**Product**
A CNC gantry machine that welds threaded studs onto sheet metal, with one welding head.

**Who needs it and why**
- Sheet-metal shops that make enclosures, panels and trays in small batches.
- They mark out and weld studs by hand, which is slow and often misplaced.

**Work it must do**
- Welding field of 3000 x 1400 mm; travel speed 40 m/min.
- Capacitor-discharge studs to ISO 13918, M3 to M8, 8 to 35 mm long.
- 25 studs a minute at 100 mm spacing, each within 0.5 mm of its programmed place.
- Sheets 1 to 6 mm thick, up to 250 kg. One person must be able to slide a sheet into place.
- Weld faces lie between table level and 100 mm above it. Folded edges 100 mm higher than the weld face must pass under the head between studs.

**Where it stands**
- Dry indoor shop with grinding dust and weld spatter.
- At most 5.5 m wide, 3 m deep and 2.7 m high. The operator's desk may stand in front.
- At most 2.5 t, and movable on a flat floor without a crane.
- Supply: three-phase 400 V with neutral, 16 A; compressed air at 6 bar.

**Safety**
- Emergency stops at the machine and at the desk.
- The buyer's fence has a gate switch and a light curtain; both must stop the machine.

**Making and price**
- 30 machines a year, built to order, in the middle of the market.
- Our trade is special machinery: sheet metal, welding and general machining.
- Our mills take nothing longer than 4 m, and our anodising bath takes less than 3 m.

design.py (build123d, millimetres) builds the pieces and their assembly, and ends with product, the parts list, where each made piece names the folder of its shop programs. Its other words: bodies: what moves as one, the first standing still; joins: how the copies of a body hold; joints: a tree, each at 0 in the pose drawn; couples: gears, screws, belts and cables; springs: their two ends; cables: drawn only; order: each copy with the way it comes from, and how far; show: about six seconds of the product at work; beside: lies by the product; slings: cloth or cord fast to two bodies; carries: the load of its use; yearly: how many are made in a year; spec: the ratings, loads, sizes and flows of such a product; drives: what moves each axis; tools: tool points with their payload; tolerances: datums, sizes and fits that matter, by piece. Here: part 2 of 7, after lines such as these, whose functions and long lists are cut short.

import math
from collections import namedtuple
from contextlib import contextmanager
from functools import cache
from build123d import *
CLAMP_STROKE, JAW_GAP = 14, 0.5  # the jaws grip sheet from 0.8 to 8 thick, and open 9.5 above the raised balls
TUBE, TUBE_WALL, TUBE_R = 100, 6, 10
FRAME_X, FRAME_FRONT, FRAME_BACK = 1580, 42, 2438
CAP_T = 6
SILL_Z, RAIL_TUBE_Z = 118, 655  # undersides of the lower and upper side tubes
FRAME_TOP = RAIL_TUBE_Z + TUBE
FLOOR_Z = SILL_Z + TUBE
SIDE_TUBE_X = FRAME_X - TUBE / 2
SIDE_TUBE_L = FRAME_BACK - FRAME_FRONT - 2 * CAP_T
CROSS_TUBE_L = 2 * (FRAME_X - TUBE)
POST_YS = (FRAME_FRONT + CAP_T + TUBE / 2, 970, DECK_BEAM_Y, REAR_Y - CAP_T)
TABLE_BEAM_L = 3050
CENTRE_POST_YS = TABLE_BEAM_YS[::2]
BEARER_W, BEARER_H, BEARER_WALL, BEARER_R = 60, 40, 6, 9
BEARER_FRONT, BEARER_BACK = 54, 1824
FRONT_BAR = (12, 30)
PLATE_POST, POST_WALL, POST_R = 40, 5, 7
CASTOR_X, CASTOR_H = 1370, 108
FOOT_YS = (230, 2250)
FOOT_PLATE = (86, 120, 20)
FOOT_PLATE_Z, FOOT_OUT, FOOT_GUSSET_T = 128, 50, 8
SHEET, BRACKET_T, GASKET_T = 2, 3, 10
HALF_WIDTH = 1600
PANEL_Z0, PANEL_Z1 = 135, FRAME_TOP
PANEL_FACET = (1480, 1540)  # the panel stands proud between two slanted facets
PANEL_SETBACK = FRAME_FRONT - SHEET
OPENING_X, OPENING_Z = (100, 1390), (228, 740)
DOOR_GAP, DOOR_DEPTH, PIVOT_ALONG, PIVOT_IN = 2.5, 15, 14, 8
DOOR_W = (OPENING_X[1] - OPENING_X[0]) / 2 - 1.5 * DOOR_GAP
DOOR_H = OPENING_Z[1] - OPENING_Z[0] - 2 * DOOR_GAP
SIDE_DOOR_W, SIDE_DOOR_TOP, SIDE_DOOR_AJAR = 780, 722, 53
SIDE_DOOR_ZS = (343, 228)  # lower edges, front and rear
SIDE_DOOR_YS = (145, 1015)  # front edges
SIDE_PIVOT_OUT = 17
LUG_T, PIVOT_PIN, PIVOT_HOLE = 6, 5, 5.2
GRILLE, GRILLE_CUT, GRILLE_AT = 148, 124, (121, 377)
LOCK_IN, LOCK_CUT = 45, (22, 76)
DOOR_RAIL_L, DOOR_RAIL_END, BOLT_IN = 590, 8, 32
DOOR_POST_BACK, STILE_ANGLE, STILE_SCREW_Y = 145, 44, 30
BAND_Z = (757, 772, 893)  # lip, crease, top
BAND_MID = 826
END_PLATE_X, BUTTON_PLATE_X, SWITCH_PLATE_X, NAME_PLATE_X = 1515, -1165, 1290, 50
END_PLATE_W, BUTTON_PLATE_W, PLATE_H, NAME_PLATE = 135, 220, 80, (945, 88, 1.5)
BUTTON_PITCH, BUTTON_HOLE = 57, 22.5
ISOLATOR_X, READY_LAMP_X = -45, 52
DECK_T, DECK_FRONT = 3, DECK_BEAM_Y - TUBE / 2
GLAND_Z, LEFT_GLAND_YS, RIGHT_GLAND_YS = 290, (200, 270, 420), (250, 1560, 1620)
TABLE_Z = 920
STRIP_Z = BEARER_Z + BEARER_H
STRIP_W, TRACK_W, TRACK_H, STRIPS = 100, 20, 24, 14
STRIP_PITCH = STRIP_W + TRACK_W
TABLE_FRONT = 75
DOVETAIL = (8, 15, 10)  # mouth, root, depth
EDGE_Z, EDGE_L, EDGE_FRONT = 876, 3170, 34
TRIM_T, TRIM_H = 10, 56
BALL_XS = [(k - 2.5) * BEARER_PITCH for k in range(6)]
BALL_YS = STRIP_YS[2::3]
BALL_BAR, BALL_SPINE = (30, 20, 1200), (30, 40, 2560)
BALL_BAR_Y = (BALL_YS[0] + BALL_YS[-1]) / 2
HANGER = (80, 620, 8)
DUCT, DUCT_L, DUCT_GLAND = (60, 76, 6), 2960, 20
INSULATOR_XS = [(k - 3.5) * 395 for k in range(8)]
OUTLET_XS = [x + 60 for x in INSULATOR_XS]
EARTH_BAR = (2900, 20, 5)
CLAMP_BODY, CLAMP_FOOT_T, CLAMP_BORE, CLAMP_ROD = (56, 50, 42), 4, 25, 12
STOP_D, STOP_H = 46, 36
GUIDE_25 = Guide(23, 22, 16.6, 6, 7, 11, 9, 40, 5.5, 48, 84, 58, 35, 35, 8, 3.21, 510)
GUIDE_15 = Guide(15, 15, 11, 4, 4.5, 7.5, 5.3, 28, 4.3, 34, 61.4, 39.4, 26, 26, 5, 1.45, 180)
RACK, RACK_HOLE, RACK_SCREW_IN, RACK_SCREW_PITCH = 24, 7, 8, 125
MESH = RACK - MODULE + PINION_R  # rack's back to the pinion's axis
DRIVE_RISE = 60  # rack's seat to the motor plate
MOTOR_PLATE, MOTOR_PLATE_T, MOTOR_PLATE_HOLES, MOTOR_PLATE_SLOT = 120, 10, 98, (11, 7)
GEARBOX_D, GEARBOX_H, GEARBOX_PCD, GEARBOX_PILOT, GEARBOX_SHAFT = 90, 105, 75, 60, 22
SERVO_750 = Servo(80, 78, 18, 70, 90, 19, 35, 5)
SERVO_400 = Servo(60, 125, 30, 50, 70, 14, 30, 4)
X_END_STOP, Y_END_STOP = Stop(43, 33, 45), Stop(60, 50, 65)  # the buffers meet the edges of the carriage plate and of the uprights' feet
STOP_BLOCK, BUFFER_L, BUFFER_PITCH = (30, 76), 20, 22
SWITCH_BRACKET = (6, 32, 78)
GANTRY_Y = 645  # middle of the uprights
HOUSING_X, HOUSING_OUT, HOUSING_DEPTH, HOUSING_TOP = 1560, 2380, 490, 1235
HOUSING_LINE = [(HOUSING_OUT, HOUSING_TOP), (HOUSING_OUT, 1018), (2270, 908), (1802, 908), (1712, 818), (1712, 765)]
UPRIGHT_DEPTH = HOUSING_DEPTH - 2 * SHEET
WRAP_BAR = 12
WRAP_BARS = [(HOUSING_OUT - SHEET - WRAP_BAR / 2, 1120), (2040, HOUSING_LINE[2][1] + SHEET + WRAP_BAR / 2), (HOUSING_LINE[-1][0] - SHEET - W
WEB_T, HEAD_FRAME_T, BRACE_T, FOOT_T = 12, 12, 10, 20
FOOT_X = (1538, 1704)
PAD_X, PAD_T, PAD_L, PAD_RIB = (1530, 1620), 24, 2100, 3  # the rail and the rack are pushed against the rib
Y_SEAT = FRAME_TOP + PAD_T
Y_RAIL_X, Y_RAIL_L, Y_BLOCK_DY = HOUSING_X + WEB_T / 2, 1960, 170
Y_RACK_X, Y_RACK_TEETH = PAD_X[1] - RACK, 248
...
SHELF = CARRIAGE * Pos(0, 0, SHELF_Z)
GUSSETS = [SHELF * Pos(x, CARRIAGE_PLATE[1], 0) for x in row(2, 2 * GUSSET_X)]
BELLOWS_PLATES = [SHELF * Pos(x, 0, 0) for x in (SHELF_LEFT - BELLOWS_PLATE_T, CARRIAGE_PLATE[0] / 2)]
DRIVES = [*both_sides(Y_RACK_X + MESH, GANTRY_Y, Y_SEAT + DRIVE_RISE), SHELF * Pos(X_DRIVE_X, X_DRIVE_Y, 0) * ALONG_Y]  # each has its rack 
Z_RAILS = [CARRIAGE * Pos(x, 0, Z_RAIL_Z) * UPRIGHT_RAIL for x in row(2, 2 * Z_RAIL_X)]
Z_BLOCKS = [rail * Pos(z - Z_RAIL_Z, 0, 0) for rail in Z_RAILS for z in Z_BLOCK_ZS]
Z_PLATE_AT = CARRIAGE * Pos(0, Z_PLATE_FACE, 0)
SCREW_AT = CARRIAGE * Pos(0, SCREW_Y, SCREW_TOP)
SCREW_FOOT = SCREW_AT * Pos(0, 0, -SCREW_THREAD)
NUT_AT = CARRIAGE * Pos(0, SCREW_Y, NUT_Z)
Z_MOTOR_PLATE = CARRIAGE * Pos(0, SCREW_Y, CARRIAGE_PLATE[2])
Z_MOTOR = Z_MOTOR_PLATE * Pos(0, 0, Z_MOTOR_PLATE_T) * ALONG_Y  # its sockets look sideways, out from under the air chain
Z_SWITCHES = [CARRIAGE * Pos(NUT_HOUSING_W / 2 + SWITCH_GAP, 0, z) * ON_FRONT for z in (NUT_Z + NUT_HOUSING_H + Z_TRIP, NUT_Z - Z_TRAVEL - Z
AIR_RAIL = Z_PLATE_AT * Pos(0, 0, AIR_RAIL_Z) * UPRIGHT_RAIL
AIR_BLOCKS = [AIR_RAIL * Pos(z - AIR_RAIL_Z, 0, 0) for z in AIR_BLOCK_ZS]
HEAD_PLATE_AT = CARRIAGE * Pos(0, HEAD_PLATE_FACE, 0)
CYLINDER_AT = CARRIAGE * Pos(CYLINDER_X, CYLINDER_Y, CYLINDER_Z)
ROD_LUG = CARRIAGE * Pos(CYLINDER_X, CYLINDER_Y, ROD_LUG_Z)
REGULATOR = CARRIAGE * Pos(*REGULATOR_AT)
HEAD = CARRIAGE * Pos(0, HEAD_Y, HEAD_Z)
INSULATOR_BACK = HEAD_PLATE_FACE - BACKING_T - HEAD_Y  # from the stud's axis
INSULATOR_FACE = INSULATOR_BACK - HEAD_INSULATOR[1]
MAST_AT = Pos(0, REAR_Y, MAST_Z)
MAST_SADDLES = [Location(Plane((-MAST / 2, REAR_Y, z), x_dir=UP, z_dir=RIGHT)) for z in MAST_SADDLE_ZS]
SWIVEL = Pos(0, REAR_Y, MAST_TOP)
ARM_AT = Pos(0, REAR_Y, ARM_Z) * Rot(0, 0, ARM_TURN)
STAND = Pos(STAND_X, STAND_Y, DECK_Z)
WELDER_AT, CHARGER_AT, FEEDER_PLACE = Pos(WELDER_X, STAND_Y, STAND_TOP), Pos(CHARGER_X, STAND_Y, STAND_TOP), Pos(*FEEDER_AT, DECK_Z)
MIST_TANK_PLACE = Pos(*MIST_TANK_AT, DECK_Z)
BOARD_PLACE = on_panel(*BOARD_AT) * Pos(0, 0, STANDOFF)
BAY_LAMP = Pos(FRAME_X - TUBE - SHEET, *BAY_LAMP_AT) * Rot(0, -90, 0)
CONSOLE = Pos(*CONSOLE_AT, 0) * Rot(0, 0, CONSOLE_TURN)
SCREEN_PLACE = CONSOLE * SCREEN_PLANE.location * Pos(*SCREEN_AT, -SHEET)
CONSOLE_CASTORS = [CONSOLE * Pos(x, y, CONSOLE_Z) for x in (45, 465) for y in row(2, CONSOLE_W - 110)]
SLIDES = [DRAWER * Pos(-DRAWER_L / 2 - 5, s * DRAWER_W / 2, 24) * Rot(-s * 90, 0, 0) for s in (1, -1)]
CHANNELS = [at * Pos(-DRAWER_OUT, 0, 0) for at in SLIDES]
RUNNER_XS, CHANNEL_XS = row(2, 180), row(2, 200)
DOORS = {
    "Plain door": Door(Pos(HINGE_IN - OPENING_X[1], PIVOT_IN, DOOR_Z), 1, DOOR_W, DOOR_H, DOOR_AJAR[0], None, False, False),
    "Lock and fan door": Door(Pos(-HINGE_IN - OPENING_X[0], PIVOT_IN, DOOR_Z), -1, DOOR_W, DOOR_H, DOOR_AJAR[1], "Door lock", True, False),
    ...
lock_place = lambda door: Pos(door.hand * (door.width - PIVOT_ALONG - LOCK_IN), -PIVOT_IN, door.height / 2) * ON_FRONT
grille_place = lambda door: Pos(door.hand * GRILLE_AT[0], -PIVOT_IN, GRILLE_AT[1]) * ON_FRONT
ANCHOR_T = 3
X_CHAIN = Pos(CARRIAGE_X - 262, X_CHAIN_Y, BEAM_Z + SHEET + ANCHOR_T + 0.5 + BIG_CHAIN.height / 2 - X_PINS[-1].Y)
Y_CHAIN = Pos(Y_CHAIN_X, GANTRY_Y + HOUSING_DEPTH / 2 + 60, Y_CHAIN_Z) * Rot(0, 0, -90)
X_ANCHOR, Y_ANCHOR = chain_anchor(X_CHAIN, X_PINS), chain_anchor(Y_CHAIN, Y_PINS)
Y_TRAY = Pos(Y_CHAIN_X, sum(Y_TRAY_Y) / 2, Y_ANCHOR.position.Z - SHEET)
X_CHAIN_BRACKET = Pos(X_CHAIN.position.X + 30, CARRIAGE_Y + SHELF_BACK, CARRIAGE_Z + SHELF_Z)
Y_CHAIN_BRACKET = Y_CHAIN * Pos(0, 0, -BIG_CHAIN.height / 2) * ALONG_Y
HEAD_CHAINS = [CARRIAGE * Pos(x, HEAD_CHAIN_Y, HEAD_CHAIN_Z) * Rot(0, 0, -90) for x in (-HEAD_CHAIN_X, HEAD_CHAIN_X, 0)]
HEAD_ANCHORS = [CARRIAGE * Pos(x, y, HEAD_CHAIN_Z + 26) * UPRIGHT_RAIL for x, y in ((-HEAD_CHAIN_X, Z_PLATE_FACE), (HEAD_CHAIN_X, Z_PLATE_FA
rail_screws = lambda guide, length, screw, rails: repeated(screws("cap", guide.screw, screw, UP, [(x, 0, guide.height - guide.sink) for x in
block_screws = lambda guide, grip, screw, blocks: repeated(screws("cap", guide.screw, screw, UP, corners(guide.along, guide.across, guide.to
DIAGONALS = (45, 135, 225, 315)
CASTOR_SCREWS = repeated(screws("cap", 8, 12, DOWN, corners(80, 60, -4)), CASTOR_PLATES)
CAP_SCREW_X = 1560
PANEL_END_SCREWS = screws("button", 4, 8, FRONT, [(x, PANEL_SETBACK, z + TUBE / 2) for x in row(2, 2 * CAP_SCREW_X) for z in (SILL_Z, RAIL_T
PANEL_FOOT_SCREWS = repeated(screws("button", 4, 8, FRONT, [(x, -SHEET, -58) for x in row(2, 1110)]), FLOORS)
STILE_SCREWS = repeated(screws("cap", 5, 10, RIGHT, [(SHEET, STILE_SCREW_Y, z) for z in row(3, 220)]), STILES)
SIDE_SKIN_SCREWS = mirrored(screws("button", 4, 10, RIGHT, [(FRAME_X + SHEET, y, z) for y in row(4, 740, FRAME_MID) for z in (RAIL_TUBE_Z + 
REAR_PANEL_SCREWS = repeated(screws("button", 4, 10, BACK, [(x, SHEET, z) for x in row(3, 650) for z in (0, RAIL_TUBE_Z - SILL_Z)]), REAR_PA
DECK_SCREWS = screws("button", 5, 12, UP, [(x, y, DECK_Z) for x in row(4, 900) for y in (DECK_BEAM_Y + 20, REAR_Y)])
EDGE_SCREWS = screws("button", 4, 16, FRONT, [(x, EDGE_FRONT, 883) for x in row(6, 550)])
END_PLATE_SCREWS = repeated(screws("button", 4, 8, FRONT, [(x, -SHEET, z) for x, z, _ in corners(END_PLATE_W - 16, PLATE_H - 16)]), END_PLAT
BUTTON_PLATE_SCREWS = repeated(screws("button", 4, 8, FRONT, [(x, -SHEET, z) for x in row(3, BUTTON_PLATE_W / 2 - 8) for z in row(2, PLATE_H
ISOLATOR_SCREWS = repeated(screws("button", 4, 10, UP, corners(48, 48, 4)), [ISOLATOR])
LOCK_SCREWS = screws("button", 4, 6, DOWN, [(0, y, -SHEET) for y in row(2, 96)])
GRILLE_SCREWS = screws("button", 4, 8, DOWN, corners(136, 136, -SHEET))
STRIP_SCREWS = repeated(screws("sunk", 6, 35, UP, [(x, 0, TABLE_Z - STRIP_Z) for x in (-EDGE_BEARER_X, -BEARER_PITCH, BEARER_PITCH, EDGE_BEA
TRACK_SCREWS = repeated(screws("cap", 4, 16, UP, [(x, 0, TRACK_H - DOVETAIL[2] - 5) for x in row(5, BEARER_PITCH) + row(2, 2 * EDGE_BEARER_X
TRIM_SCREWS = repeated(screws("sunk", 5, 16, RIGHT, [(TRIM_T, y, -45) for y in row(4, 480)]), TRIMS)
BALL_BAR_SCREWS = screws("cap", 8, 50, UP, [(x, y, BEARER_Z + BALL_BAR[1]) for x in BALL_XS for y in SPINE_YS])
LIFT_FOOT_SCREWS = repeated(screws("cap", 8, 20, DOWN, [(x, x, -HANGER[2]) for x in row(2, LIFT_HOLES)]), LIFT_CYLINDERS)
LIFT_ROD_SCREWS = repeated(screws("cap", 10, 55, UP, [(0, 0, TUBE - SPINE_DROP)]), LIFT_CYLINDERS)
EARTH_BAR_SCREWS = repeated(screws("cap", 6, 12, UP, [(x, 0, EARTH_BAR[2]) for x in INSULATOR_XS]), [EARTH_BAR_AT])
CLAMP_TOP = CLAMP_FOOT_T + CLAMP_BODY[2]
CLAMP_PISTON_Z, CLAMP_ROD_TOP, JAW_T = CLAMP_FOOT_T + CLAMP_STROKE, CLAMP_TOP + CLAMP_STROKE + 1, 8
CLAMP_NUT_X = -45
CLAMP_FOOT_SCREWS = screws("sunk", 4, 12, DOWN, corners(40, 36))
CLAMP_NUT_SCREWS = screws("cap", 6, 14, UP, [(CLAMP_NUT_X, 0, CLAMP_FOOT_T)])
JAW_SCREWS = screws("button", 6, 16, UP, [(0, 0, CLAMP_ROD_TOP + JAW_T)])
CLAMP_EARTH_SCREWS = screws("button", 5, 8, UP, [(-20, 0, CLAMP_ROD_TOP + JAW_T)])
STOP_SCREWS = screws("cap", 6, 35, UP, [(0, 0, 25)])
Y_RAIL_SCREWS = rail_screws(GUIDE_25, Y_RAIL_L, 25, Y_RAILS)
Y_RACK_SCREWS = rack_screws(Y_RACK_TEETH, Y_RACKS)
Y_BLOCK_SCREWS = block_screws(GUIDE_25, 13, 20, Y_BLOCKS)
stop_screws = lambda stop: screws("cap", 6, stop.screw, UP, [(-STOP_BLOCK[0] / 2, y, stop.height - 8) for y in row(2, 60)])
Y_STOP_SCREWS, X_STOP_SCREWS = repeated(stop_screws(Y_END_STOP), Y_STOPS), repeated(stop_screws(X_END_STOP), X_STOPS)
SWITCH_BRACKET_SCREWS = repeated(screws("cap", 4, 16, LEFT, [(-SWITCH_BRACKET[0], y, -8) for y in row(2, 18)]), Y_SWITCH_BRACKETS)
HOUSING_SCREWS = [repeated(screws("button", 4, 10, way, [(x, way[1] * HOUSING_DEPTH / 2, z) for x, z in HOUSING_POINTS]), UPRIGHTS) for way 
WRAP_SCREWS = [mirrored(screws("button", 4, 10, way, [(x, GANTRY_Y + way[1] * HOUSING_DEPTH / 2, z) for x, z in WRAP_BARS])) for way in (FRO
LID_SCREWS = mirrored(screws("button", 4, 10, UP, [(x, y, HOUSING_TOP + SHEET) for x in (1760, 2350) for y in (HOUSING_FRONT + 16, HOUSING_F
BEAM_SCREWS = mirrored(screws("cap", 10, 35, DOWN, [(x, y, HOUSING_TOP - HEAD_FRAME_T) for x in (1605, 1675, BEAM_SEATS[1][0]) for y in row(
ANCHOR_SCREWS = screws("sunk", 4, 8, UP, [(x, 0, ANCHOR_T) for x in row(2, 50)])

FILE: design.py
X_ANCHOR_SCREWS, Y_ANCHOR_SCREWS = repeated(ANCHOR_SCREWS, [X_ANCHOR]), repeated(ANCHOR_SCREWS, [Y_ANCHOR])
CHAIN_END_SCREWS = screws("cap", 5, 12, DOWN, [(30, y, -BIG_CHAIN.height / 2 - 3) for y in row(2, 60)])
X_CHAIN_SCREWS, Y_CHAIN_SCREWS = repeated(CHAIN_END_SCREWS, [X_CHAIN]), repeated(CHAIN_END_SCREWS, [Y_CHAIN])
X_CHAIN_BRACKET_SCREWS = repeated(screws("cap", 5, 12, UP, [(x, -28, 3) for x in row(2, 44)]), [X_CHAIN_BRACKET])
Y_CHAIN_BRACKET_SCREWS = repeated(screws("cap", 4, 8, BACK, [(x, -57, 50) for x in row(2, 140)]), [Y_CHAIN_BRACKET])
Y_TRAY_ARMS = [Pos(FRAME_X, y, Y_TRAY.position.Z - PLATE_POST / 2) for y in Y_TRAY_ARM_YS]
Y_TRAY_SCREWS = screws("button", 4, 8, UP, [(x, y, Y_ANCHOR.position.Z) for x in row(2, 60, Y_CHAIN_X) for y in Y_TRAY_ARM_YS])
GEARBOX_SCREWS = screws("cap", 6, 12, DOWN, circle_of(GEARBOX_PCD, DIAGONALS, 6.5))
GEARBOX_TOP = MOTOR_PLATE_T + GEARBOX_H
SERVO_SCREWS = screws("cap", SERVO_750.screw, 16, UP, circle_of(SERVO_750.pcd, DIAGONALS, GEARBOX_TOP + 8))
PINION_SCREWS = screws("set", 6, 8, (0, 1, 0), [(0, GEARBOX_SHAFT / 2 + 2.5 + 8, RACK + 7 - DRIVE_RISE)])
MOTOR_PLATE_SCREWS = repeated(screws("cap", 6, 20, UP, corners(MOTOR_PLATE_HOLES, MOTOR_PLATE_HOLES, MOTOR_PLATE_T)), DRIVES)
SHELF_SCREWS = repeated(screws("cap", 6, 25, FRONT, [(x, 7, -SHELF_T / 2) for x in (-148, -80, 0, 80, 148)]), [SHELF])
GUSSET_FRONT_SCREWS = repeated(screws("cap", 5, 25, FRONT, [(0, 7 - CARRIAGE_PLATE[1], z) for z in (40, 110)]), GUSSETS)
GUSSET_FOOT_SCREWS = repeated(screws("cap", 5, 20, DOWN, [(0, 70, 6 - SHELF_T)]), GUSSETS)
BELLOWS_PLATE_SCREWS = [repeated(screws("sunk", 4, 12, way, [(x, y, -SHELF_T / 2) for y in (50, 200)]), [plate]) for way, x, plate in zip((LEFT, RIGHT), (0, BELLOWS_PLATE_T), BELLOWS_PLATES)]
SKIRT_SCREWS = repeated(screws("button", 4, 10, FRONT, [(x, SKIRT_Y, -SHELF_T / 2) for x in (-280, -225)]), [SHELF])
Z_RAIL_SCREWS = rail_screws(GUIDE_15, Z_RAIL_L, 20, Z_RAILS)
Z_BLOCK_SCREWS = block_screws(GUIDE_15, Z_SPACER_T + 9, 35, Z_BLOCKS)
BEARING_BLOCK_W, BEARING_BLOCK_FRONT = 76, -22
TOP_BLOCK_SCREWS = repeated(screws("cap", 6, 55, FRONT, [(x, BEARING_BLOCK_FRONT + 8, 5) for x in row(2, 58)]), [SCREW_AT])
LOWER_BLOCK_SCREWS = repeated(screws("cap", 6, 55, FRONT, [(x, BEARING_BLOCK_FRONT + 8, -4) for x in row(2, 58)]), [SCREW_FOOT])
BEARING_CAP_SCREWS = repeated(screws("cap", 4, 12, UP, corners(28, 28, 21)), [SCREW_AT])
COUPLING_SCREWS = [screws("set", 4, length, FRONT, [(0, -15, z)]) for length, z in ((10, 44), (8, 67))]
NUT_SCREWS = repeated(screws("cap", 5, 20, DOWN, circle_of(NUT_PCD, DIAGONALS, -10)), [NUT_AT])
NUT_HOUSING_SCREWS = repeated(screws("cap", 6, 20, FRONT, [(x, Z_PLATE_FACE - SCREW_Y + 7, z) for x in row(2, 52) for z in (9, 27)]), [NUT_AT])
Z_BUFFER_STUDS = [repeated(screws("set", 4, 10, way, [(x, Z_BUFFER_AT[1], z) for x in row(2, 2 * Z_BUFFER_AT[0])]), [NUT_AT]) for way, z in ((UP, NUT_HOUSING_H), (DOWN, 0))]
Z_SWITCH_SCREWS = repeated(screws("cap", 4, 25, UP, [(x, 0, Z_SWITCH[1]) for x in (11, 27)]), Z_SWITCHES)
Z_MOTOR_PLATE_SCREWS = repeated(screws("cap", 6, 25, UP, [(x, CARRIAGE_PLATE[1] / 2 - SCREW_Y, Z_MOTOR_PLATE_T) for x in row(2, 80)]), [Z_MOTOR_PLATE])
Z_MOTOR_SCREWS = repeated(screws("cap", SERVO_400.screw, 16, UP, circle_of(SERVO_400.pcd, DIAGONALS, 8)), [Z_MOTOR])
AIR_RAIL_SCREWS = rail_screws(GUIDE_15, AIR_RAIL_L, 20, [AIR_RAIL])
AIR_BLOCK_SCREWS = block_screws(GUIDE_15, 7.5, 12, AIR_BLOCKS)
CYLINDER_BRACKET_SCREWS = repeated(screws("cap", 5, 20, BACK, [(x, Z_PLATE_BACK - CYLINDER_Y - 6, -6) for x in row(2, 28)]), [CYLINDER_AT])
ROD_LUG_SCREWS = repeated(screws("cap", 5, 25, FRONT, [(x - CYLINDER_X, HEAD_PLATE_FACE - CYLINDER_Y - 15, ROD_LUG_T / 2) for x in (-24, 0)]), [ROD_LUG])
REGULATOR_BRACKET_SCREWS = repeated(screws("cap", 5, 12, FRONT, [(REGULATOR_AT[0], -3, z) for z in (440, 470)]), [Z_PLATE_AT])
REGULATOR_SCREWS = repeated(screws("cap", 4, 8, DOWN, [(x, 0, -3) for x in row(2, 22)]), [REGULATOR])
PIPE_BRACKET_SCREWS = repeated(screws("button", 5, 12, RIGHT, [(HEAD_PLATE[0] / 2 + BRACKET_T, HEAD_PLATE[1] / 2, z) for z in (400, 440)]), [HEAD_PLATE_AT])
HEAD_CHAIN_SCREWS = repeated(screws("cap", 4, 12, LEFT, [(SMALL_CHAIN.height / 2 - 4, y, -SMALL_CHAIN.height / 2 - 14) for y in row(2, 24)]), HEAD_CHAINS)
HEAD_ANCHOR_SCREWS = repeated(screws("sunk", 4, 12, UP, [(0, y, ANCHOR_T) for y in row(2, 24)]), HEAD_ANCHORS)
WING_SCREWS = repeated(screws("cap", 5, 12, FRONT, [(x, -SHEET, z) for x in row(2, 304) for z in (280, 390)]), [CARRIAGE])
HOOD_SCREWS = repeated(mirrored(screws("button", 4, 8, RIGHT, [(COVER_W / 2, COVER_SEAM - COVER_LAP / 2, z) for z in row(2, 340, sum(COVER_Z) / 2)])), [CARRIAGE])
HEAD_INSULATOR_SCREWS = screws("cap", 5, 16, FRONT, [(x, INSULATOR_FACE + 9, z) for x in row(2, 50) for z in (165, 295)])
HEAD_SCREWS = screws("cap", 6, 55, BACK, [(0, INSULATOR_BACK - 8, z) for z in HEAD_SCREW_ZS])
HEAD_WASHERS = [at * Pos(0, 0, -HEAD_WASHER[2]) for at in HEAD_SCREWS.places]
HEAD_CAP_SCREWS = screws("cap", 4, 16, UP, circle_of(32, DIAGONALS, BARREL_Z[1] + 7))
SHAFT_NECK = SHAFT_D - 2
BARREL_SCREWS = [screws("set", 5, 5, way, [Vector(way) * (SHAFT_NECK / 2 + 5) + (0, 0, BARREL_SET_Z)]) for way in (LEFT, FRONT)]
KEY_SCREWS = screws("set", 4, 25, FRONT, [(0, -OCTAGON / 2 - 0.2, 111)])
FEED_SET_SCREWS = screws("set", 5, 12, RIGHT, [(SHAFT_NECK / 2 + 12, 0, (SHAFT_Z[0] + FEED_Z[1]) / 2)])
CURRENT_LUG_SCREWS = screws("cap", 5, 12, FRONT, [(x, -FEED_T / 2 - CURRENT_LUG_T, 44) for x in (14, -24)])
WELD_CABLE_SCREWS = screws("cap", 6, 16, FRONT, [(CURRENT_LUG_EYE[0], -FEED_T / 2 - CURRENT_LUG_T - 2, CURRENT_LUG_EYE[1])])
EYE = HEAD * Pos(WELD_CABLE_SCREWS.places[0].position) * ON_FRONT
NOZZLE_BRACKET_SCREWS = screws("cap", 4, 12, RIGHT, [(HEAD_BRACKET_W / 2 + SHEET, NOZZLE_BRACKET_Y, z) for z in (118, 132)])
MAST_FOOT_SCREWS = repeated(screws("cap", 8, 25, DOWN, corners(40, 40, 9 - MAST_PLATE[2])), [MAST_AT])
MAST_PLATE_SCREWS = repeated(screws("cap", 6, 25, UP, corners(140, 50)), [MAST_AT])
SWIVEL_SCREWS = repeated(screws("cap", 6, 70, UP, corners(68, 68, SWIVEL_H - 7)), [SWIVEL])
SWIVEL_END_SCREWS = repeated(screws("cap", 8, 16, DOWN, [(0, 0, SWIVEL_LIP - 3)]), [SWIVEL])
ARM_SCREWS = repeated(screws("cap", 6, 70, UP, corners(40, 42, ARM)), [ARM_AT])
ARM_CAP_SCREWS = repeated(screws("cap", 5, 16, RIGHT, [(ARM_L - ARM_TAIL + ARM_CAP_T, y, ARM / 2 + y) for y in row(2, 42)]), [ARM_AT])
SADDLES = [ARM_AT * Pos(x, 0, 0) for x in SADDLE_XS]
SADDLE_SCREWS, MAST_SADDLE_SCREWS = [repeated(screws("cap", 5, 12, DOWN, [(0, y, -4) for y in row(2, MAST_SLOTS)]), places) for places in (SADDLES, MAST_SADDLES)]
STAND_SCREWS = repeated(screws("cap", 5, 10, UP, corners(STAND_W - 40, STAND_D - 60, 3)), [STAND])
box_screws = lambda size, at: repeated(screws("cap", 5, 10, UP, corners(size[0] - 50, size[1] + 20, 3)), [at])
WELDER_SCREWS, CHARGER_SCREWS, FEEDER_SCREWS = box_screws(WELDER, WELDER_AT), box_screws(CHARGER, CHARGER_AT), box_screws(FEEDER, FEEDER_PLACE)
MIST_TANK_SCREWS = box_screws(MIST_TANK, MIST_TANK_PLACE)
PANEL_PLATE_SCREWS = screws("cap", 5, 10, FRONT, [(post.position.X, PANEL_PLATE_Y, z) for post in PLATE_POSTS for z in (325, 725)])
DEVICE_SCREWS = screws("cap", 4, 8, FRONT, [(x, PANEL_PLATE_Y - 2, z + dz) for (w, h, d), spots in DEVICES.values() for x, z in spots for dz in row(2, h + 14)])
WIRE_DUCT_SCREWS = screws("cap", 4, 8, FRONT, [(x + dx, PANEL_PLATE_Y - 2, z) for x, z, length in WIRE_DUCTS for dx in row(2, length - 16)])
BOARD_SCREWS = repeated(screws("button", 3, 6, UP, corners(*BOARD_HOLES, BOARD[2])), [BOARD_PLACE])
BAY_LAMP_SCREWS = repeated(screws("cap", 4, 8, UP, [(x, 0, 2) for x in row(2, 60)]), [BAY_LAMP])
SCREEN_FIXINGS = corners(SCREEN[0] - 80, SCREEN[1] + 22)
SCREEN_STUDS = [SCREEN_PLACE * facing(DOWN, p) for p in SCREEN_FIXINGS]

RUNNER_SCREWS = repeated(screws("button", 4, 6, DOWN, [(x, 0, -SHEET) for x in RUNNER_XS]), SLIDES)
CHANNEL_SCREWS = repeated(screws("button", 4, 6, DOWN, [(x, 0, SLIDE_T - 1.5) for x in CHANNEL_XS]), CHANNELS)
CONSOLE_CASTOR_SCREWS = repeated(screws("cap", 5, 8, DOWN, corners(46, 46, -3)), CONSOLE_CASTORS)
PC_PLACE, PC = CONSOLE * Pos(170, 0, CONSOLE_Z + CONSOLE_FLOOR_T) * ALONG_Y, (330, 200, 150)
PC_SCREWS = box_screws(PC, PC_PLACE)
STRIP_PLACE = CONSOLE * Pos(275, 240, CONSOLE_Z + CONSOLE_FLOOR_T)
TERMINAL_SCREWS = repeated(screws("cap", 4, 8, UP, [(x, 0, 3) for x in row(2, TERMINAL_STRIP[0] - 10)]), [STRIP_PLACE])
EYE_T = 1
bond = lambda frames, way, at: repeated(screws("button", 6, 8, way, [Vector(at) + Vector(way) * EYE_T]), frames)  # an earth eye on bare metal
BRACE_BONDS, BEAM_BOND, MAST_BOND = mirrored(bond(BRACES[:1], BACK, (31, BRACE_T / 2, 310))), bond([BEAM], BACK, (TRAY_END + 40, BEAM_D, 55)), bond([MAST_AT], UP, (70, 0, 0))
CARRIAGE_BOND = bond([CARRIAGE], UP, (-150, CARRIAGE_PLATE[1] / 2, CARRIAGE_PLATE[2]))
Z_BOND, HEAD_BOND = bond([Z_PLATE_AT], FRONT, (-HEAD_CHAIN_X, 0, 370)), bond([HEAD_PLATE_AT], FRONT, (22, 0, 370))


# ================================================================ made pieces
# ---------------------------------------------------------------- frame
def frame_tube(plane, length, *patterns, at=Location()):
    with BuildPart() as tube:
        box_tube(plane, TUBE, TUBE, TUBE_WALL, TUBE_R, length)
        tap(tube, *patterns, at=at, beyond=2)
    return tube.part


@cache
def make_side_sill():
    return frame_tube(Plane.XZ, SIDE_TUBE_L, SIDE_SKIN_SCREWS, at=SILLS[0])


@cache
def make_side_rail():
    return frame_tube(Plane.XZ, SIDE_TUBE_L, SIDE_SKIN_SCREWS, at=SIDE_RAILS[0])


@cache
def make_cross_tube():
    return frame_tube(Plane.YZ, CROSS_TUBE_L)


@cache
def make_rear_sill():
    return frame_tube(Plane.YZ, CROSS_TUBE_L, REAR_PANEL_SCREWS, at=REAR_SILL)


@cache
def make_rear_rail():
    return frame_tube(Plane.YZ, CROSS_TUBE_L, REAR_PANEL_SCREWS, DECK_SCREWS, MAST_PLATE_SCREWS, at=REAR_RAIL)


@cache
def make_deck_beam():
    return frame_tube(Plane.YZ, CROSS_TUBE_L, DECK_SCREWS, at=DECK_BEAM)


@cache
def make_table_beam():
    return frame_tube(Plane.YZ, TABLE_BEAM_L)


@cache
def make_post():
    return frame_tube(Plane.XY, RAIL_TUBE_Z - FLOOR_Z)


@cache
def make_centre_post():
    return frame_tube(Plane.XY, FRAME_TOP - FLOOR_Z)


@cache
def make_tube_cap():
    with BuildPart() as cap:
        prism(side_view(CAP_T / 2), centred(TUBE, TUBE), CAP_T, r=TUBE_R)
        rods(4, CAP_T, FRONT, [(CAP_SCREW_X - SIDE_TUBE_X, CAP_T / 2, 0)], CUT)  # M4 for the panel; at the back it vents the tube
    return cap.part


def bearer(at, *patterns):
    with BuildPart() as tube:
        box_tube(Plane.XZ, BEARER_W, BEARER_H, BEARER_WALL, BEARER_R, BEARER_BACK - BEARER_FRONT)
        tap(tube, *patterns, at=at, beyond=2)
    return tube.part


@cache
def make_bearer():
    return bearer(BEARERS[0], TRACK_SCREWS)


@cache
def make_strip_bearer():
    return bearer(BEARERS[1], STRIP_SCREWS, TRACK_SCREWS)


@cache
def make_right_bearer():
    return bearer(EDGE_BEARERS[0], STRIP_SCREWS, TRACK_SCREWS, TRIM_SCREWS)


@cache
def make_left_bearer():
    return bearer(EDGE_BEARERS[1], STRIP_SCREWS, TRACK_SCREWS, TRIM_SCREWS)


@cache
def make_front_bar():
    with BuildPart() as bar:
        block(-TABLE_BEAM_L / 2, TABLE_BEAM_L / 2, 0, FRONT_BAR[0], -FRONT_BAR[1], 0)
        tap(bar, EDGE_SCREWS, at=FRONT_BAR_AT, beyond=6)
    return bar.part


@cache
def make_rail_pad():
    with BuildPart() as pad:
        block(PAD_X[0] - Y_RAIL_X, PAD_X[1] - Y_RAIL_X, -PAD_L / 2, PAD_L / 2, -PAD_T, 0)
        block(GUIDE_25.width / 2, Y_RACK_X - Y_RAIL_X, -Y_RAIL_L / 2, Y_RAIL_L / 2, 0, PAD_RIB)
        tap(pad, Y_RAIL_SCREWS, Y_RACK_SCREWS, Y_STOP_SCREWS, SWITCH_BRACKET_SCREWS, at=PADS[0])
    return pad.part


@cache
def make_castor_plate():
    with BuildPart() as plate:
        prism(Plane.XY, centred(110, 90), SILL_Z - CASTOR_H, r=5)
        tap(plate, CASTOR_SCREWS, at=CASTOR_PLATES[0], beyond=4)
    return plate.part


@cache
def make_foot_plate():
    with BuildPart() as plate:
        prism(Plane.XY, rectangle(0, FOOT_PLATE[0], -FOOT_PLATE[1] / 2, FOOT_PLATE[1] / 2), FOOT_PLATE[2], r=3)
        rods(16, FOOT_PLATE[2], UP, [(FOOT_OUT, 0, 0)], CUT)  # M16, for a levelling foot once the machine is set up
    return plate.part


@cache
def make_foot_gusset():
    with BuildPart() as gusset:
        prism(side_view(FOOT_GUSSET_T / 2), [(0, 0), (FOOT_PLATE[0] - 6, 0), (FOOT_PLATE[0] - 6, 12), (30, 62), (0, 62)], FOOT_GUSSET_T)
    return gusset.part


@cache
def make_cylinder_hanger():
    with BuildPart() as bar:
        block(-HANGER[0] / 2, HANGER[0] / 2, -HANGER[1] / 2, HANGER[1] / 2, -HANGER[2], 0)
        drill(bar, LIFT_FOOT_SCREWS, at=HANGERS[0])
    return bar.part


@cache
def make_plate_post():
    height = BAY_TOP - FLOOR_Z - SHEET
    with BuildPart() as post:
        box_tube(Plane.XY.offset(height / 2), PLATE_POST, PLATE_POST, POST_WALL, POST_R, height)
        tap(post, PANEL_PLATE_SCREWS, at=PLATE_POSTS[0], beyond=2)
    return post.part


@cache
def make_tray_arm():
    length = Y_CHAIN_X + Y_TRAY_W / 2 - FRAME_X
    with BuildPart() as arm:
        box_tube(end_view(length / 2), PLATE_POST, PLATE_POST, POST_WALL, POST_R, length)
        tap(arm, Y_TRAY_SCREWS, at=Y_TRAY_ARMS[0], beyond=2)
    return arm.part


@cache
def make_bellows_collar():
    x0, x1, _, z1 = Y_BELLOWS
    with BuildPart() as collar:
        prism(side_view(COLLAR_T / 2), rectangle(x0 - Y_RAIL_X, x1 - Y_RAIL_X, 0, z1 - FRAME_TOP), COLLAR_T)
    return collar.part


# ---------------------------------------------------------------- skin of the base
def front_panel(side):
    line = [(0, 0), (side * PANEL_FACET[0], 0), (side * PANEL_FACET[1], PANEL_SETBACK), (side * HALF_WIDTH, PANEL_SETBACK)]
    with BuildPart() as panel:
        folded(Plane.XY.offset(PANEL_Z0), line[::side], PANEL_Z1 - PANEL_Z0)
        block(side * OPENING_X[0], side * OPENING_X[1], -1, SHEET + 1, *OPENING_Z, CUT)
        slots(side_view(SHEET), 16, 5, 90, [(side * (sum(OPENING_X) / 2 + 70), OPENING_Z[0] - 22)], SHEET)
        drill(panel, PANEL_END_SCREWS, PANEL_FOOT_SCREWS)
    return panel.part


@cache
def make_right_front_panel():
    return front_panel(1)


@cache
def make_left_front_panel():
    return front_panel(-1)


@cache
def make_floor():
    with BuildPart() as floor:
        folded(end_view(-FLOOR_W / 2), [(SHEET, PANEL_Z0 - FLOOR_Z), (SHEET, 0), (CENTRE_POST_YS[1] + 30, 0)], FLOOR_W)
        pierce(floor, PANEL_FOOT_SCREWS, at=FLOORS[0])
    return floor.part


@cache
def make_partition():
    with BuildPart() as wall:
        block(-SHEET, 0, 2 * SHEET, POST_YS[1] + 30, FLOOR_Z, BAY_TOP)
        rods(PARTITION_HOLE[2], SHEET, LEFT, [(0, *PARTITION_HOLE[:2])], CUT)
        pierce(wall, BAY_LAMP_SCREWS, at=PARTITION)
    return wall.part


@cache
def make_door_post():
    """A channel in front of the centre post: it carries the front panels' inner stiles, and closes the bay's left side."""
    half = TUBE / 2 + SHEET
    with BuildPart() as post:
        folded(Plane.XY.offset(FLOOR_Z), [(-half, 2 * STILE_SCREW_Y), (-half, SHEET), (half, SHEET), (half, DOOR_POST_BACK)], BAY_TOP - FLOOR_Z)
        pierce(post, STILE_SCREWS)
    return post.part


@cache
def make_stile_angle():
    height = OPENING_Z[1] - OPENING_Z[0]
    with BuildPart() as angle:
        folded(Plane.XY.offset(-height / 2), [(0, STILE_ANGLE), (0, 0), (STILE_ANGLE, 0)], height)
        drill(angle, STILE_SCREWS, at=STILES[0])
    return angle.part


CABLE_SLOT = (310, 322, 310, 40)  # x, z, length, width


@cache
def make_bay_wall():
    x, z, length, width = CABLE_SLOT
    with BuildPart() as wall:
        folded(Plane.XY.offset(FLOOR_Z + SHEET), [(FRAME_X - TUBE - SHEET, BAY_BACK), (TUBE / 2, BAY_BACK), (TUBE / 2, CENTRE_POST_YS[0] + 20)], BAY_TOP - FLOOR_Z - SHEET)
        slots(side_view(BAY_BACK), length, width, 0, [(x, z)], SHEET)
    return wall.part


@cache
def make_bay_roof():
    """Its front lip turns what drips through the table to the back, where it runs off behind the wall."""
    with BuildPart() as roof:
        folded(end_view(TUBE / 2), [(2 * SHEET, BAY_TOP + 13), (2 * SHEET, BAY_TOP), (BAY_BACK + 10, BAY_TOP)], FRAME_X - 1.5 * TUBE)
        rods(ROOF_HOLE[2], SHEET, UP, [(*ROOF_HOLE[:2], BAY_TOP)], CUT)
    return roof.part


def side_skin(skin, side, glands):
    block(0, side * SHEET, FRAME_FRONT + 1, FRAME_BACK, SILL_Z + 7, FRAME_TOP - 2)
    for y in FOOT_YS:
        block(-SHEET, SHEET, y - FOOT_PLATE[1] / 2 - 6, y + FOOT_PLATE[1] / 2 + 6, SILL_Z, FLOOR_Z, CUT)
    rods(32.5, 2 * SHEET, RIGHT, [(-SHEET, y, GLAND_Z) for y in glands], CUT)
    slot_holes(skin, SIDE_SKIN_SCREWS, BACK, at=Pos(side * FRAME_X, 0, 0))


def vent_slots(plane, middle, z, depth):
    slots(plane, 42, 8, 90, [(u, z - 62 * k) for u in row(20, 18, middle) for k in (0, 1)], depth)


@cache
def make_left_skin():
    with BuildPart() as skin:
        side_skin(skin, -1, LEFT_GLAND_YS)
        for y, z in zip(SIDE_DOOR_YS, SIDE_DOOR_ZS):
            prism(end_view(-SHEET), rectangle(y + 20, y + SIDE_DOOR_W - 20, z + 20, RAIL_TUBE_Z), SHEET, CUT, r=6)
    return skin.part


@cache
def make_right_skin():
    with BuildPart() as skin:
        side_skin(skin, 1, RIGHT_GLAND_YS)
        for y in SIDE_DOOR_YS:
            vent_slots(end_view(0), y + SIDE_DOOR_W / 2, 530, SHEET)
        for arm in Y_TRAY_ARMS:
            prism(end_view(0), centred(PLATE_POST + 12, PLATE_POST + 12, arm.position.Y, arm.position.Z), SHEET, CUT, r=4)
    return skin.part


@cache
def make_rear_panel():
    with BuildPart() as panel:
        block(2 - FRAME_X / 2, FRAME_X / 2 - 2, 0, SHEET, 7 - TUBE / 2, FRAME_TOP - SILL_Z - TUBE / 2 - 2)
        slot_holes(panel, REAR_PANEL_SCREWS, RIGHT, at=REAR_PANELS[0])
    return panel.part


DECK_CABLE_D, DECK_CABLE_HOLES = 50, [(-430, 1915), (130, 2310), (600, 1915)]


@cache
def make_deck():
    with BuildPart() as deck:
        block(-TABLE_BEAM_L / 2, TABLE_BEAM_L / 2, 0, FRAME_BACK - DECK_FRONT, 0, DECK_T)
        rods(DECK_CABLE_D, DECK_T, UP, [(x, y - DECK_FRONT, 0) for x, y in DECK_CABLE_HOLES], CUT)
        slot_holes(deck, DECK_SCREWS, RIGHT, at=DECK)
        drill(deck, MAST_PLATE_SCREWS, at=DECK)
        pierce(deck, STAND_SCREWS, FEEDER_SCREWS, MIST_TANK_SCREWS, at=DECK)
    return deck.part


@cache
def make_band():
    lip, crease, top = [z - BAND_MID for z in BAND_Z]
    with BuildPart() as band:
        folded(end_view(-HALF_WIDTH), [(0, top), (0, crease + 3), (-PANEL_SETBACK, lip + 2)], 2 * HALF_WIDTH)
        for x in (BUTTON_PLATE_X, SWITCH_PLATE_X):
            prism(side_view(SHEET), centred(BUTTON_PLATE_W - 40, 52, x), SHEET, CUT, r=3)
        prism(side_view(SHEET), centred(64, 62, SWITCH_PLATE_X + ISOLATOR_X), SHEET, CUT, r=3)
        drill(band, EDGE_SCREWS, at=BAND)
        pierce(band, END_PLATE_SCREWS, BUTTON_PLATE_SCREWS, at=BAND)
    return band.part


@cache
def make_end_plate():
    with BuildPart() as plate:
        prism(side_view(0), centred(END_PLATE_W, PLATE_H), SHEET, r=3)
        drill(plate, END_PLATE_SCREWS, at=END_PLATES[0])
    return plate.part


@cache
def make_button_plate():
    with BuildPart() as plate:
        prism(side_view(0), centred(BUTTON_PLATE_W, PLATE_H), SHEET, r=3)
        rods(BUTTON_HOLE, SHEET, FRONT, [(x, 0, 0) for x in row(3, BUTTON_PITCH)], CUT)
        drill(plate, BUTTON_PLATE_SCREWS, at=BUTTON_PLATE)
    return plate.part


@cache
def make_switch_plate():
    with BuildPart() as plate:
        prism(side_view(0), centred(BUTTON_PLATE_W, PLATE_H), SHEET, r=3)
        rods(45, SHEET, FRONT, [(ISOLATOR_X, 0, 0)], CUT)
        rods(BUTTON_HOLE, SHEET, FRONT, [(READY_LAMP_X, 0, 0)], CUT)
        drill(plate, BUTTON_PLATE_SCREWS, at=SWITCH_PLATE)
        pierce(plate, ISOLATOR_SCREWS, at=SWITCH_PLATE)
    return plate.part


@cache
def make_name_plate():
    with BuildPart() as plate:
        prism(side_view(0), centred(*NAME_PLATE[:2]), NAME_PLATE[2], r=3)
    return plate.part


def door_pan(name):
    """A flat pan with four returns; the pivot pins pass through the upper and the lower one."""
    door, relief = DOORS[name], 2 * SHEET + 1
    x0, x1 = sorted((-door.hand * PIVOT_ALONG, door.hand * (door.width - PIVOT_ALONG)))
    face, back = -PIVOT_IN, DOOR_DEPTH - PIVOT_IN
    with BuildPart() as pan:
        folded(Plane.XY.offset(relief), [(x0, back), (x0, face), (x1, face), (x1, back)], door.height - 2 * relief)
        folded(end_view(x0 + relief), [(back, door.height), (face, door.height), (face, 0), (back, 0)], door.width - 2 * relief)
        rods(PIVOT_HOLE, door.height, UP, [(0, 0, 0)], CUT)
        if door.lock:
            at = lock_place(door)
            prism(side_view(face + SHEET), centred(*LOCK_CUT, at.position.X, at.position.Z), SHEET, CUT, r=2)
            drill(pan, repeated(LOCK_SCREWS, [at]))
        if door.grille:
            at = grille_place(door)
            prism(side_view(face + SHEET), centred(GRILLE_CUT, GRILLE_CUT, at.position.X, at.position.Z), SHEET, CUT, r=2)
            drill(pan, repeated(GRILLE_SCREWS, [at]))
        if door.vents:
            vent_slots(side_view(face + SHEET), door.hand * 400, door.height - 75, SHEET)
    return pan.part


@cache
def make_plain_door():
    return door_pan("Plain door")


@cache
def make_lock_and_fan_door():
    return door_pan("Lock and fan door")


@cache
def make_fan_door():
    return door_pan("Fan door")


@cache
def make_lock_door():
    return door_pan("Lock door")


@cache
def make_short_side_door():
    return door_pan("Short side door")


@cache
def make_tall_side_door():
    return door_pan("Tall side door")


@cache
def make_console_door():
    return door_pan("Console door")


def pivot_lug(y0, y1, width):
    with BuildPart() as lug:
        prism(Plane.XY, rectangle(-width / 2, width / 2, y0, y1), LUG_T, r=1)
        rods(PIVOT_PIN, LUG_T, UP, [(0, 0, 0)], CUT)
    return lug.part


@cache
def make_inner_lug():
    return pivot_lug(SHEET - PIVOT_IN, 9, 24)


@cache
def make_outer_lug():
    return pivot_lug(-8, SIDE_PIVOT_OUT, 36)


@cache
def make_door_stop():
    with BuildPart() as stop:
        folded(end_view(-40), [(SHEET, 0), (DOOR_DEPTH + SHEET, 0), (DOOR_DEPTH + SHEET, 20)], 80)
    return stop.part


@cache
def make_door_rail():
    """A gutter above or below a door; its lip squeezes the gasket from 10 to 7. The upright gaps stay open, as the fans' outlet."""
    back, lip = DOOR_DEPTH + 2 * SHEET, SHEET + 0.7 * GASKET_T
    with BuildPart() as rail:
        folded(end_view(-DOOR_RAIL_L / 2), [(SHEET, 0), (back, 0), (back, 22), (lip, 22)], DOOR_RAIL_L)
    return rail.part


@cache
def make_door_gasket():
    with BuildPart() as gasket:
        prism(side_view(GASKET_T), centred(DOOR_W - 20, DOOR_H - 20), GASKET_T, r=6)
        prism(side_view(GASKET_T), centred(DOOR_W - 40, DOOR_H - 40), GASKET_T, CUT, r=3)
    return gasket.part


# ---------------------------------------------------------------- table
def table_strip(balls):
    with BuildPart() as strip:
        Box(TABLE_BEAM_L, STRIP_W, TABLE_Z - STRIP_Z, align=ON_FLOOR)
        drill(strip, STRIP_SCREWS, at=STRIPS_AT[0])
        if balls:
            rods(25, TABLE_Z - STRIP_Z, UP, [(x, 0, 0) for x in BALL_XS], CUT)
    return strip.part


@cache
def make_table_strip():
    return table_strip(False)


@cache
def make_ball_strip():
    return table_strip(True)


@cache
def make_dovetail_track():
    mouth, root, depth = DOVETAIL
    floor = TRACK_H - depth
    half = [(TRACK_W / 2, 0), (TRACK_W / 2, TRACK_H), (mouth / 2, TRACK_H), (mouth / 2, TRACK_H - 2), (root / 2, floor), (3.8, floor), (3.8, floor - 5)]
    with BuildPart() as track:
        prism(end_view(-TABLE_BEAM_L / 2), half + [(-y, z) for y, z in half[::-1]], TABLE_BEAM_L)
        drill(track, TRACK_SCREWS, at=TRACKS[0])
    return track.part


@cache
def make_front_edge():
    top, depth, leg = TABLE_Z + 1 - STRIP_Z, TABLE_FRONT - EDGE_FRONT, PANEL_SETBACK - EDGE_FRONT
    with BuildPart() as edge:
        prism(end_view(-EDGE_L / 2), [(0, EDGE_Z - STRIP_Z), (leg, EDGE_Z - STRIP_Z), (leg, 0), (depth, 0), (depth, top), (10, top), (0, top - 10)], EDGE_L)
        prism(end_view(-EDGE_L / 2), [(4, 4), (depth - 4, 4), (depth - 4, top - 4), (12, top - 4), (4, top - 12)], EDGE_L, CUT)
        drill(edge, EDGE_SCREWS, at=Pos(0, EDGE_FRONT, STRIP_Z))
    return edge.part


@cache
def make_side_trim():
    half = STRIPS * STRIP_PITCH / 2
    with BuildPart() as trim:
        block(0, TRIM_T, -half, half, -TRIM_H, 0)
        drill(trim, TRIM_SCREWS, at=TRIMS[0])
    return trim.part


@cache
def make_ball_bar():
    with BuildPart() as bar:
        Box(BALL_BAR[0], BALL_BAR[2], BALL_BAR[1], align=ON_FLOOR)
        rods(8, BALL_BAR[1], UP, [(0, y - BALL_BAR_Y, 0) for y in BALL_YS], CUT)  # M8
        drill(bar, BALL_BAR_SCREWS, at=BALL_BARS[0])
    return bar.part


@cache
def make_lift_spine():
    with BuildPart() as spine:
        block(-BALL_SPINE[2] / 2, BALL_SPINE[2] / 2, -BALL_SPINE[0] / 2, BALL_SPINE[0] / 2, -BALL_SPINE[1], 0)
        drill(spine, LIFT_ROD_SCREWS, at=SPINES[0])
        tap(spine, BALL_BAR_SCREWS, at=SPINES[0])
    return spine.part


@cache
def make_rear_duct():
    width, height, wall = DUCT
    with BuildPart() as duct:
        box_tube(Plane.YZ, width, height, wall, BEARER_R, DUCT_L)
        rods(6, wall + 1, DOWN, [(x, 0, height / 2) for x in INSULATOR_XS], CUT)  # M6
        rods(DUCT_GLAND, wall + 1, BACK, [(x, -width / 2, 12) for x in OUTLET_XS], CUT)  # M20 x 1.5; the clamps' air lines come out here
        rods(DUCT_GLAND, wall + 1, FRONT, [(DECK_CABLE_HOLES[2][0], width / 2, 0)], CUT)  # M20 x 1.5; the air comes in here
    return duct.part


@cache
def make_earth_bar():
    with BuildPart() as bar:
        Box(*EARTH_BAR, align=ON_FLOOR)
        drill(bar, EARTH_BAR_SCREWS, at=EARTH_BAR_AT)
    return bar.part


@cache
def make_clamp_foot():
    with BuildPart() as foot:
        prism(Plane.XY, rectangle(CLAMP_NUT_X - 13, CLAMP_BODY[0] / 2, -CLAMP_BODY[1] / 2, CLAMP_BODY[1] / 2), CLAMP_FOOT_T, r=4)
        drill(foot, CLAMP_FOOT_SCREWS, CLAMP_NUT_SCREWS)
    return foot.part


CLAMP_PISTON_H, CLAMP_BUSH, CLAMP_SEAL_ROOM, FOOT_SEAL_ROOM, CLAMP_LEAD_IN = 8, (16, 8), 3, (40, 1.5), 1
CLAMP_SHOULDER = CLAMP_PISTON_Z + CLAMP_PISTON_H
CLAMP_PORTS = [(x, CLAMP_BODY[1] / 2, CLAMP_SHOULDER + 3) for x in (0, -16)]  # shut, open
CLAMP_GALLERY = CLAMP_SHOULDER + 6
CLAMP_SEAL_Z = CLAMP_GALLERY + CLAMP_BUSH[1]


@cache
def make_clamp_body():
    """Double-acting, 25 x 14. The rod runs in a bronze bush under its seal, which wipes it too; the piston's ring enters by a lead-in."""
    mouth, lip, (x, face, z) = CLAMP_FOOT_T + FOOT_SEAL_ROOM[1], CLAMP_SEAL_Z + CLAMP_SEAL_ROOM, CLAMP_PORTS[1]
    with BuildPart() as body:
        prism(Plane.XY.offset(CLAMP_FOOT_T), centred(*CLAMP_BODY[:2]), CLAMP_BODY[2], r=4)
        turned([(0, CLAMP_FOOT_T), (FOOT_SEAL_ROOM[0], CLAMP_FOOT_T), (FOOT_SEAL_ROOM[0], mouth), (CLAMP_BORE + 2 * CLAMP_LEAD_IN * math.tan(math.radians(30)), mouth), (CLAMP_BORE, mouth + CLAMP_LEAD_IN),
                (CLAMP_BORE, CLAMP_SHOULDER), (18, CLAMP_SHOULDER), (18, CLAMP_GALLERY), (CLAMP_BUSH[0], CLAMP_GALLERY), (CLAMP_BUSH[0], lip), (CLAMP_ROD + 0.3, lip), (CLAMP_ROD + 0.3, CLAMP_TOP), (0, CLAMP_TOP)], CUT)
        rods(5, 7, FRONT, CLAMP_PORTS, CUT)  # M5 air ports
        rods(4.2, face - 7, FRONT, CLAMP_PORTS[:1], CUT)
        rods(4.2, face + 3, FRONT, CLAMP_PORTS[1:], CUT)
        rods(3, z, UP, [(x, 0, 0)], CUT)  # leads the air under the piston
        tap(body, CLAMP_FOOT_SCREWS)
    return body.part


def groove(d, z, width, root):
    return [(d, z - width / 2), (root, z - width / 2), (root, z + width / 2), (d, z + width / 2)]


CLAMP_RING_Z, JAW_GUIDE, JAW_TOE = CLAMP_PISTON_Z + CLAMP_PISTON_H / 2, CLAMP_BODY[0] / 2 + 0.3, 3
CLAMP_PISTON_GROOVE, GUN_GROOVE = (2.7, 21.5), (2.7, 16.7)  # width and root, for O-rings


@cache
def make_clamp_piston():
    d, rod, z0, z1 = CLAMP_BORE - 0.08, CLAMP_ROD - 0.04, CLAMP_PISTON_Z, CLAMP_SHOULDER
    with BuildPart() as piston:
        turned([(0, z0), (d - 1, z0), (d, z0 + 0.5), *groove(d, CLAMP_RING_Z, *CLAMP_PISTON_GROOVE), (d, z1 - 0.5), (d - 1, z1), (rod, z1), (rod, CLAMP_ROD_TOP - 2), (rod - 1.4, CLAMP_ROD_TOP), (0, CLAMP_ROD_TOP)])
        tap(piston, JAW_SCREWS)
    return piston.part

@cache
def make_clamp_jaw():
    guide, tip, top = JAW_GUIDE, CLAMP_STROKE + JAW_GAP, CLAMP_ROD_TOP + JAW_T
    with BuildPart() as jaw:
        prism(side_view(9), [(-28, top), (-28, CLAMP_ROD_TOP), (guide, CLAMP_ROD_TOP), (guide, tip), (guide + 12 - JAW_TOE, tip), (guide + 12, tip + JAW_TOE), (guide + 12, top)], 18)
        drill(jaw, JAW_SCREWS)
        tap(jaw, CLAMP_EARTH_SCREWS, beyond=2)
    return jaw.part


@cache
def make_round_stop():
    seat = STOP_SCREWS.places[0].position.Z
    with BuildPart() as stop:
        turned([(6.6, 0), (STOP_D - 1, 0), (STOP_D, 0.5), (STOP_D, STOP_H - 1.5), (STOP_D - 3, STOP_H), (11, STOP_H), (11, seat), (6.6, seat)])
    return stop.part


@cache
def make_stop_block(stop):
    length, width = STOP_BLOCK
    with BuildPart() as body:
        prism(Plane.XY, rectangle(-length, 0, -width / 2, width / 2), stop.height, r=2)
        drill(body, stop_screws(stop), sink=8)
        rods(6, length, LEFT, [(0, y, stop.buffer) for y in row(2, BUFFER_PITCH)], CUT)  # M6 for the buffers
    return body.part


@cache
def make_switch_bracket():
    thickness, width, height = SWITCH_BRACKET
    top = Y_END_STOP.buffer + 14
    with BuildPart() as bracket:
        prism(end_view(-thickness), rectangle(-width / 2, width / 2, top - height, top), thickness, r=3)
        rods(12, thickness, LEFT, [(0, 0, Y_END_STOP.buffer)], CUT)  # M12 x 1 for the limit switch
        drill(bracket, SWITCH_BRACKET_SCREWS, at=Y_SWITCH_BRACKETS[0])
    return bracket.part


# ---------------------------------------------------------------- gantry
UPRIGHT_H = HOUSING_TOP - HEAD_FRAME_T - FOOT_Z
on_upright = lambda line: [(x - HOUSING_X, z - FOOT_Z) for x, z in line]
LID_CABLE_D, LID_CABLE_HOLE = 56, (190, 180)


@cache
def make_upright_foot():
    with BuildPart() as foot:
        block(FOOT_X[0] - HOUSING_X, FOOT_X[1] - HOUSING_X, -UPRIGHT_DEPTH / 2, UPRIGHT_DEPTH / 2, 0, FOOT_T)
        rods(60, FOOT_T, UP, [(Y_RACK_X + MESH - HOUSING_X, 0, 0)], CUT)  # the pinion goes through
        drill(foot, Y_BLOCK_SCREWS, at=UPRIGHTS[0], sink=8)
        tap(foot, MOTOR_PLATE_SCREWS, at=UPRIGHTS[0], beyond=12)
    return foot.part


@cache
def make_upright_web():
    with BuildPart() as web:
        block(0, WEB_T, -UPRIGHT_DEPTH / 2, UPRIGHT_DEPTH / 2, FOOT_T, UPRIGHT_H)
        tap(web, *HOUSING_SCREWS, at=UPRIGHTS[0])
    return web.part


@cache
def make_upright_brace():
    plane, top = side_view(BRACE_T / 2), UPRIGHT_H
    with BuildPart() as brace:
        prism(plane, [(WEB_T, FOOT_T), (120, FOOT_T), (640, top - 34), (640, top), (WEB_T, top)], BRACE_T)
        prism(plane, [(50, 190), (290, top - 40), (50, top - 40)], BRACE_T, CUT, r=8)
        prism(plane, [(50, 60), (105, 60), (555, top - 40), (365, top - 40), (50, 140)], BRACE_T, CUT, r=8)
        tap(brace, BRACE_BONDS, at=BRACES[0], beyond=4)
    return brace.part


@cache
def make_head_frame():
    plane, half, brace = Plane.XY.offset(-HEAD_FRAME_T / 2), UPRIGHT_DEPTH / 2, BRACE_Y - GANTRY_Y
    length = HOUSING_OUT - HOUSING_X - SHEET
    with BuildPart() as frame:
        prism(plane, rectangle(0, length, -half, half), HEAD_FRAME_T)
        for window in ((40, length - 45, 15, half - 30), (160, 520, 30 - half, brace - 20), (160, 520, brace + 20, -15), (660, length - 45, 30 - half, -15)):
            prism(plane, rectangle(*window), HEAD_FRAME_T, CUT, r=12)
        rods(DOWEL_HOLE, HEAD_FRAME_T, UP, [(DOWEL_AT[0] - HOUSING_X, DOWEL_AT[1] - GANTRY_Y, -HEAD_FRAME_T / 2)], CUT)
        drill(frame, BEAM_SCREWS, at=HEAD_FRAMES[0])
        tap(frame, *HOUSING_SCREWS, at=HEAD_FRAMES[0])
        tap(frame, LID_SCREWS, at=HEAD_FRAMES[0], beyond=6)
    return frame.part


def beam_seat(k):
    thickness = BEAM_Z - HOUSING_TOP
    with BuildPart() as seat:
        prism(Plane.XY.offset(-thickness / 2), centred(*BEAM_SEATS[k][2:]), thickness, r=4)
        if k == 0:
            rods(DOWEL_HOLE, thickness, UP, [(DOWEL_AT[0] - BEAM_SEATS[k][0], DOWEL_AT[1] - BEAM_SEATS[k][1], -thickness / 2)], CUT)
        drill(seat, BEAM_SCREWS, at=BEAM_SEATS_AT[k][0])
    return seat.part


@cache
def make_inner_beam_seat():
    return beam_seat(0)


@cache
def make_outer_beam_seat():
    return beam_seat(1)


def housing_sheet(sheet, at):
    clear_of_rack = [(PAD_X[1] + 6, HOUSING_LINE[-1][1]), (PAD_X[1] + 6, Y_SEAT + RACK + 5), (HOUSING_X, Y_SEAT + RACK + 5), (HOUSING_X, HOUSING_TOP)]
    prism(side_view(SHEET / 2), on_upright(HOUSING_LINE + clear_of_rack), SHEET)
    drill(sheet, *[patterns[at is HOUSING_SHEETS[2]] for patterns in (HOUSING_SCREWS, WRAP_SCREWS)], at=at)


@cache
def make_housing_sheet():
    with BuildPart() as sheet:
        housing_sheet(sheet, HOUSING_SHEETS[0])
    return sheet.part


@cache
def make_housing_chain_sheet():
    with BuildPart() as sheet:
        housing_sheet(sheet, HOUSING_SHEETS[2])
        prism(side_view(SHEET / 2), centred(*CHAIN_WINDOW, Y_CHAIN_X - HOUSING_X, Y_CHAIN_Z + 8 - FOOT_Z), SHEET, CUT, r=12)
        pierce(sheet, Y_CHAIN_BRACKET_SCREWS, at=HOUSING_SHEETS[2])
    return sheet.part


@cache
def make_housing_wrap():
    """The drive's hatch: with six screws out it slides from between the sheets, and chain, cables and bellows stay."""
    with BuildPart() as wrap:
        folded(side_view(UPRIGHT_DEPTH / 2), on_upright([(PAD_X[1] + 6, HOUSING_LINE[-1][1]), *HOUSING_LINE[::-1]]), UPRIGHT_DEPTH)  # its lowest flange guards the pinion
    return wrap.part


@cache
def make_wrap_bar():
    with BuildPart() as bar:
        Box(WRAP_BAR, UPRIGHT_DEPTH, WRAP_BAR)
        tap(bar, *WRAP_SCREWS, at=Pos(WRAP_BARS[0][0], GANTRY_Y, WRAP_BARS[0][1]))
    return bar.part


@cache
def make_housing_lid():
    plane = Plane.XY.offset(-SHEET / 2)
    with BuildPart() as lid:
        prism(plane, rectangle(0, HOUSING_OUT - HOUSING_X, -HOUSING_DEPTH / 2, HOUSING_DEPTH / 2), SHEET)
        for x, y, w, d in BEAM_SEATS:
            prism(plane, centred(w + 2, d + 2, x - HOUSING_X, y - GANTRY_Y), SHEET, CUT, r=4)
        rods(LID_CABLE_D, SHEET, UP, [(*LID_CABLE_HOLE, -SHEET / 2)], CUT)
        drill(lid, LID_SCREWS, at=LIDS[0])
    return lid.part
